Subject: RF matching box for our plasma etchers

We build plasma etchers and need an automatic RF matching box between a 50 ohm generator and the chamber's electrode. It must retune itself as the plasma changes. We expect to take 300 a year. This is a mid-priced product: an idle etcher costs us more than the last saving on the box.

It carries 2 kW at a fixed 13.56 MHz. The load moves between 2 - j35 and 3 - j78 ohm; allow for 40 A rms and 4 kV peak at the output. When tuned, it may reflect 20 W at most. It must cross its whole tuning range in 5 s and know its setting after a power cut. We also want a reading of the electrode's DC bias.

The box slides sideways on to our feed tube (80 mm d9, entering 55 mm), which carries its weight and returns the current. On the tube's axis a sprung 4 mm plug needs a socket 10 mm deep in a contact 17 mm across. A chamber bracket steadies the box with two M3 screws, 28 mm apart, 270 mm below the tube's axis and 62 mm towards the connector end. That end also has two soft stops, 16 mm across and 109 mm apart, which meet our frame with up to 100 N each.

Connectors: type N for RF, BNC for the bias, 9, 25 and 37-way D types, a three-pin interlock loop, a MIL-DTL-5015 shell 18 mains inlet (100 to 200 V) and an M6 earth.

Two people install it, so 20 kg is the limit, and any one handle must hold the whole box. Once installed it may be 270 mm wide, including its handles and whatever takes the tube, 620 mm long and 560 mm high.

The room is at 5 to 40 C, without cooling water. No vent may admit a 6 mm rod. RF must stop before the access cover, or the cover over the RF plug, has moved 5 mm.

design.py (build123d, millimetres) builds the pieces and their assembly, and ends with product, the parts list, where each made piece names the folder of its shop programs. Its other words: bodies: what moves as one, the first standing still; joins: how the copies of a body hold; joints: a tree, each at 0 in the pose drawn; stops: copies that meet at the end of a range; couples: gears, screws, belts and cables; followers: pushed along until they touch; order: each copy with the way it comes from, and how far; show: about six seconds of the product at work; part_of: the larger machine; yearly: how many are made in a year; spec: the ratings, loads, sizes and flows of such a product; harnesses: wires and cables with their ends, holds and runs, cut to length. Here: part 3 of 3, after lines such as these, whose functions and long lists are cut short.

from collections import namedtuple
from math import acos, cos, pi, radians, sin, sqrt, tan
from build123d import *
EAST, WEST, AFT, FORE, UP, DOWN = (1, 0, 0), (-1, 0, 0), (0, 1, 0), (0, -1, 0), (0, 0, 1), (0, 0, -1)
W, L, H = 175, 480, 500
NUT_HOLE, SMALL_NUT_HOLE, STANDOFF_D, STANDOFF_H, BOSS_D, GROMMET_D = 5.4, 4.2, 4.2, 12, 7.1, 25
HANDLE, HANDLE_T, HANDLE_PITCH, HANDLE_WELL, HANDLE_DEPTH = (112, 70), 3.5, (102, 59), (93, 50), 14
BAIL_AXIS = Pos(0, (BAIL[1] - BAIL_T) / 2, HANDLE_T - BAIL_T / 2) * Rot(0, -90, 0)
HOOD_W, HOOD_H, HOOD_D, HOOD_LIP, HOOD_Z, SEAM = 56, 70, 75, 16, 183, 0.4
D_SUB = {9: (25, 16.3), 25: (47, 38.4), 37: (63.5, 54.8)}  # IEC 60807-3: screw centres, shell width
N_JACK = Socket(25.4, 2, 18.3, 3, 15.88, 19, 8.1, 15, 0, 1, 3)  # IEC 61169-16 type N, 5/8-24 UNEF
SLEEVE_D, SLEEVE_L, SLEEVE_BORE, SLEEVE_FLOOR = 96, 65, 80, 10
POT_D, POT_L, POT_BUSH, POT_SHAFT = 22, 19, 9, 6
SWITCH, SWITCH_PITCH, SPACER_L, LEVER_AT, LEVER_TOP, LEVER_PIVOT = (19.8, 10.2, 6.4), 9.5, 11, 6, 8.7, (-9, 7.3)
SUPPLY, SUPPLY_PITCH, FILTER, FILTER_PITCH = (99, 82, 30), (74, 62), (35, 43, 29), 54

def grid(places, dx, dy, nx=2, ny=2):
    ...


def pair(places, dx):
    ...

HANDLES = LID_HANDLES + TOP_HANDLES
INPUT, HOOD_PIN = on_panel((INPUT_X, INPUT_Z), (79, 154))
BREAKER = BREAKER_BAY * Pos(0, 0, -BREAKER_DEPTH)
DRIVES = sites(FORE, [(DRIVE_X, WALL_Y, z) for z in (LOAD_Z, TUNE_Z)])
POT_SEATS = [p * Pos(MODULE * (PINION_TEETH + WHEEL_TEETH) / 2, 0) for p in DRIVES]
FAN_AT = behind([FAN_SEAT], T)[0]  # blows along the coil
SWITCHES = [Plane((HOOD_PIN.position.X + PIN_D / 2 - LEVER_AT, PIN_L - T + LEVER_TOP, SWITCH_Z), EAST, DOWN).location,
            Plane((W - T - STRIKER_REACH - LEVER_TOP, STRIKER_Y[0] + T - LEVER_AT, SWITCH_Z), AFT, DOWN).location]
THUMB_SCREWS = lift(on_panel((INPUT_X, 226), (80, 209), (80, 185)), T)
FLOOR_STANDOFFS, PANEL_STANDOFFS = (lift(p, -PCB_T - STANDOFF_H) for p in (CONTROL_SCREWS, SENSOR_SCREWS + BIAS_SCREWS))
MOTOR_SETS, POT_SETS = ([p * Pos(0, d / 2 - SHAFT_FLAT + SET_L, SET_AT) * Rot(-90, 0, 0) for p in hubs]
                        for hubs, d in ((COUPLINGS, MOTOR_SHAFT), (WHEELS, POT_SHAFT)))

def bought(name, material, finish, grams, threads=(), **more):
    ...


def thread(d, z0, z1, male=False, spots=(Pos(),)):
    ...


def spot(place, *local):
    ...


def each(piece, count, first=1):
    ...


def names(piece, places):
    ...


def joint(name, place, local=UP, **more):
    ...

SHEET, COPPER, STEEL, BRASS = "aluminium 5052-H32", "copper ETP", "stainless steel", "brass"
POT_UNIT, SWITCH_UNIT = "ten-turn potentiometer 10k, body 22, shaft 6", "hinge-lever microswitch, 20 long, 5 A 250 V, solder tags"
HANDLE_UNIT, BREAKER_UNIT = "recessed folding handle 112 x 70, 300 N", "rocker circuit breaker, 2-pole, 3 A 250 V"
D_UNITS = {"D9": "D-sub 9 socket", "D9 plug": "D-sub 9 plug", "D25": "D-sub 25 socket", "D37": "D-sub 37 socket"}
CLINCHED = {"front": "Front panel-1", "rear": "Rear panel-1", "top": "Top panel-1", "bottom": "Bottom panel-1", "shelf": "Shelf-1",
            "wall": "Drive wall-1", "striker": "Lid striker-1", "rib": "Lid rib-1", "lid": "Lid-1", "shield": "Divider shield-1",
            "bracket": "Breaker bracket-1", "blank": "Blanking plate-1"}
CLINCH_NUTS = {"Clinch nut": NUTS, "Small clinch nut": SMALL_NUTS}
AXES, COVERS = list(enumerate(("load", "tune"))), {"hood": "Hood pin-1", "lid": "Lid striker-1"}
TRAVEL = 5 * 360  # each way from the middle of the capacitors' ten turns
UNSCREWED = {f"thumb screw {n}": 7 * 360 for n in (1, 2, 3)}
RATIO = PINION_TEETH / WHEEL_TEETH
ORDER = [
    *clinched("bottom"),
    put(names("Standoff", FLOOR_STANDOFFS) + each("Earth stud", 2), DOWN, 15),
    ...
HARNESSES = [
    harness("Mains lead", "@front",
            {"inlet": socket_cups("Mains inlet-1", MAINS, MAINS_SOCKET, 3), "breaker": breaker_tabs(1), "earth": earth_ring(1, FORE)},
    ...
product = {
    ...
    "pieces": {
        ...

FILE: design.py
        "Monitor jack": bought("BNC flange jack, 50 ohm", BRASS, "nickel", 10),
        "Mains inlet": bought("mains inlet, box receptacle MIL-DTL-5015 18-10P, 250 V", "aluminium", "black paint", 30),
        "Interlock socket": bought("round flange socket, shell 20, 3 pins", "zinc", "chrome", 25, inside="black plastic"),
        **{f"{d} shell": bought(D_UNITS[d] + ", solder cups", "steel", "nickel", 5, thread(3, 0, -4, spots=pair([Pos()], D_SUB[pins][0])))
           for d, pins in zip(D_UNITS, (9, 9, 25, 37))},
        **{f"{d} insert": bought(D_UNITS[d] + ", solder cups", "pbt", "black plastic", 3) for d in D_UNITS},
        "Breaker": bought(BREAKER_UNIT, "pbt", "black plastic", 55),
        "Breaker rocker": bought(BREAKER_UNIT, "pbt", "black plastic", 4),
        "Interlock switch": bought(SWITCH_UNIT, "pbt", "black plastic", 1.6),
        "Switch lever": bought(SWITCH_UNIT, STEEL, STEEL, 0.15),
        "Power supply": bought("enclosed power supply 24 V 50 W, 2.2 A, 99 x 82 x 30", "aluminium", "aluminium", 230, thread(3, 0, 3, spots=grid([Pos()], *SUPPLY_PITCH))),
        "Line filter": bought("mains line filter 250 V 3 A, 64 x 35 x 29 with feet, tabs 6.3", "steel", "zinc steel", 70),
        "Grommet": bought("rubber grommet for a 25 mm hole, 25 x 19, 2 mm panel", "rubber", "black rubber", 3),
        "Contact spring": bought("canted coil RF contact spring 2.5 across, wire 0.2, welded ring, 85 outside when free", "beryllium copper", "gold", 2, flexible=True),
        "Switch spacer": bought("spacer 5 x 2.2 x 11", BRASS, "nickel", 1.5),
        "Option standoff": bought("self-clinching standoff M5 x 12, blind", "steel", "zinc steel", 2.6, thread(5, STANDOFF_H, 5)),
        "Case screw": bought("countersunk cross-recess screw DIN 965 M4 x 10, A2", STEEL, STEEL, 1.2, thread(4, -2.2, -10, True)),
        "Post screw": bought("countersunk cross-recess screw DIN 965 M4 x 16, A2", STEEL, STEEL, 1.7, thread(4, -2.2, -16, True)),
        "Floor screw": bought("countersunk cross-recess screw DIN 965 M3 x 4, A2", STEEL, STEEL, 0.3, thread(3, -1.65, -4, True)),
        "Comb screw": bought("socket cap screw DIN 912 M4 x 20, brass", BRASS, BRASS, 2.8, thread(4, 0, -20, True)),  # steel runs hot in the coil's field
        "Thumb screw": bought("panel thumb screw M4 x 6, head 9 x 12", STEEL, STEEL, 6, thread(4, 0, -6, True)),
        "Jack post": bought("D-sub jack post M3 x 6", BRASS, "nickel", 1, thread(3, 0, -6, True)),
        "Pot nut": bought("thin panel nut M9x0.75, hexagon 11, 2 thick, brass", BRASS, "nickel", 0.7, thread(POT_BUSH, 0, 2)),
        "Nut M4": bought("serrated flange nut M4, class 8, zinc plated", "steel", "zinc steel", 1.5, thread(4, 0, 4.6)),
        "Lap washer": bought("large washer ISO 7093 M6, 6.4 x 18 x 1.6, A2", STEEL, STEEL, 2.8),
        "Post washer": bought("spring lock washer M4, DIN 127 B, 4.1 x 7.6 x 0.9", STEEL, STEEL, 0.2),
        "Lock washer": bought("spring lock washer M6, DIN 127 B, 6.1 x 11.8 x 1.6", STEEL, STEEL, 1),
        **{name: {"bought": size, "finish": STEEL} for name, size in {
            "Clinch nut": "CLINCH M4", "Standoff": "STANDOFF M3x12", "Earth stud": "STUD M4x12", "Hood pin": "STUD M4x12",
            "Earth bolt": "ISO4017 M6x25", "Pan screw": "ISO7045 M3x6",
            "Stop screw": "ISO7045 M3x14", "Jack screw": "ISO7045 M2.5x6", "Switch screw": "ISO7045 M2x22", "Cap screw": "ISO4762 M4x12",
            "Sleeve screw": "ISO4762 M5x12", "Strap screw": "ISO4762 M6x12", "Coil screw": "ISO4762 M6x16", "Set screw": "ISO4026 M4x8",
            "Top lock screw": "ISO4762 M4x6", "Fan screw": "ISO4762 M4x45",
            "Small clinch nut": "CLINCH M3", "Flange screw": "ISO7045 M3x8", "Jack nut": "ISO4032 M2.5",
            "Nut M6": "ISO4032 M6", "Sleeve washer": "ISO7089 M5"}.items()},
    },
    "bodies": {
        "case": ["Bottom panel-1"],
        **{axis: [f"Motor shaft-{k + 1}", f"Drive coupling-{k + 1}", f"Oldham coupling-{k + 1}", f"{axis.title()} shaft-1",
                  *names("Set screw", [MOTOR_SETS[k]])] for k, axis in AXES},
        **{axis + " sensor": [f"Pot shaft-{k + 1}", f"Sensor gear-{k + 1}", *names("Set screw", [POT_SETS[k]])] for k, axis in AXES},
        **{f"handle {n}": [f"Handle bail-{n}"] for n in (1, 2, 3, 4)},
        "fan": ["Fan rotor-1"], "breaker": ["Breaker rocker-1"], "hood": ["Input hood-1", "Hood pin-1"],
        **{cover + " switch": [f"Switch lever-{k + 1}"] for k, cover in enumerate(COVERS)},
        **{name: [copy] for name, copy in zip(UNSCREWED, each("Thumb screw", 3))},
    },
    "joins": [
        # Nuts, studs and standoffs are clinched: the sheet flows into an undercut, which is not drawn, nor is the flush head
        *[[copy, CLINCHED[key], "press"] for piece, nuts in CLINCH_NUTS.items() for key in nuts for copy in names(piece, nuts[key])],
        *[[copy, "Bottom panel-1", "press"] for copy in names("Standoff", FLOOR_STANDOFFS) + each("Earth stud", 2)],
        *[[copy, "Front panel-1", "press"] for copy in names("Standoff", PANEL_STANDOFFS) + each("Option standoff", 2)],
        ["Hood pin-1", "Input hood-1", "press"], ["Feed rod-1", "RF input jack-1", "solder"], ["Current transformer-1", "Sensor board-1", "glue"],
        *[[f"Oldham coupling-{k + 1}", shaft, "clamp"] for k, axis in AXES for shaft in (f"Drive coupling-{k + 1}", f"{axis.title()} shaft-1")],
    ],
    "joints": [
        *[joint(axis, DRIVES[k], range=[-TRAVEL, TRAVEL], holds_by=[f"{axis.title()} capacitor-1", f"{axis.title()} shaft-1"]) for k, axis in AXES],
        *[joint(axis + " sensor", POT_SEATS[k], range=[-TRAVEL, TRAVEL]) for k, axis in AXES],  # the middle 6.8 of their ten turns are used
        *[joint(f"handle {n}", place * BAIL_AXIS, range=[0, 90], holds_by="hand") for n, place in enumerate(HANDLES, 1)],
        joint("fan", FAN_AT),
        joint("breaker", BREAKER * Pos(0, 0, 1), FORE, range=[0, 18], holds_by=["Breaker-1", "Breaker rocker-1"]),
        # The thumb screws are taken right out before the hood is drawn off
        joint("hood", HOOD_PIN, type="slide", range=[0, 60], comes_out=True, after=UNSCREWED, holds_by=["Thumb screw-1", "Input hood-1"]),
        *[joint(cover + " switch", place * Pos(*LEVER_PIVOT), range=[0, 9]) for cover, place in zip(COVERS, SWITCHES)],
        *[joint(name, place, type="screw", pitch=0.7, range=[0, turns], comes_out=True)
          for (name, turns), place in zip(UNSCREWED.items(), THUMB_SCREWS)],
    ],
    "stops": [{"joint": f"handle {n}", "at": angle, "between": [f"Handle bail-{n}", f"Handle tray-{n}"]} for n in (1, 2, 3, 4) for angle in (0, 90)],
    "followers": [{"joint": cover + " switch", "between": [f"Switch lever-{k + 1}", COVERS[cover]], "toward": 1} for k, cover in enumerate(COVERS)],
    "couples": [{"follows": axis + " sensor", "drive": axis, "ratio": -RATIO, "between": [f"Sensor gear-{k + 1}", f"Drive coupling-{k + 1}"]} for k, axis in AXES],
    "harnesses": HARNESSES,
    "order": ORDER,
    "show": [
        {"move": {f"handle {n}": 90 for n in (1, 2, 3, 4)}, "seconds": 1},
        {"move": {f"handle {n}": 0 for n in (1, 2, 3, 4)}, "seconds": 1},
        {"move": {"breaker": 18}, "seconds": 0.5},
        {"move": {"load": 1260, "tune": -720, "fan": 2160}, "seconds": 2.5, "steady": True},
        {"move": {"load": 870, "tune": 200, "fan": 3460}, "seconds": 1.5, "steady": True},
    ],
    "spec": {
        "size": [W + SLEEVE_L, L + HOOD_D, H + HANDLE_T], "volts": 200, "watts": 50, "grams": 17500, "rf_watts": 2000, "mhz": 13.56, "range_c": [5, 40],
        "mates": [["RF input jack-1", "N jack", spot(INPUT, 0, 0, N_JACK.length), FORE]],
        # A motor holds 1200 N mm with 2.8 A in both phases, so 530 on a sine of 1.75 A peak; half of that counts when it runs
        "work": [{"drive": axis, "by": "motor", "out": axis, "travel": 2 * TRAVEL, "newtons": 200, "rated": 265} for _, axis in AXES],
        "loads": [{"on": f"Handle tray-{n}", "newtons": 300, "way": UP} for n in (1, 3)],
    },
}
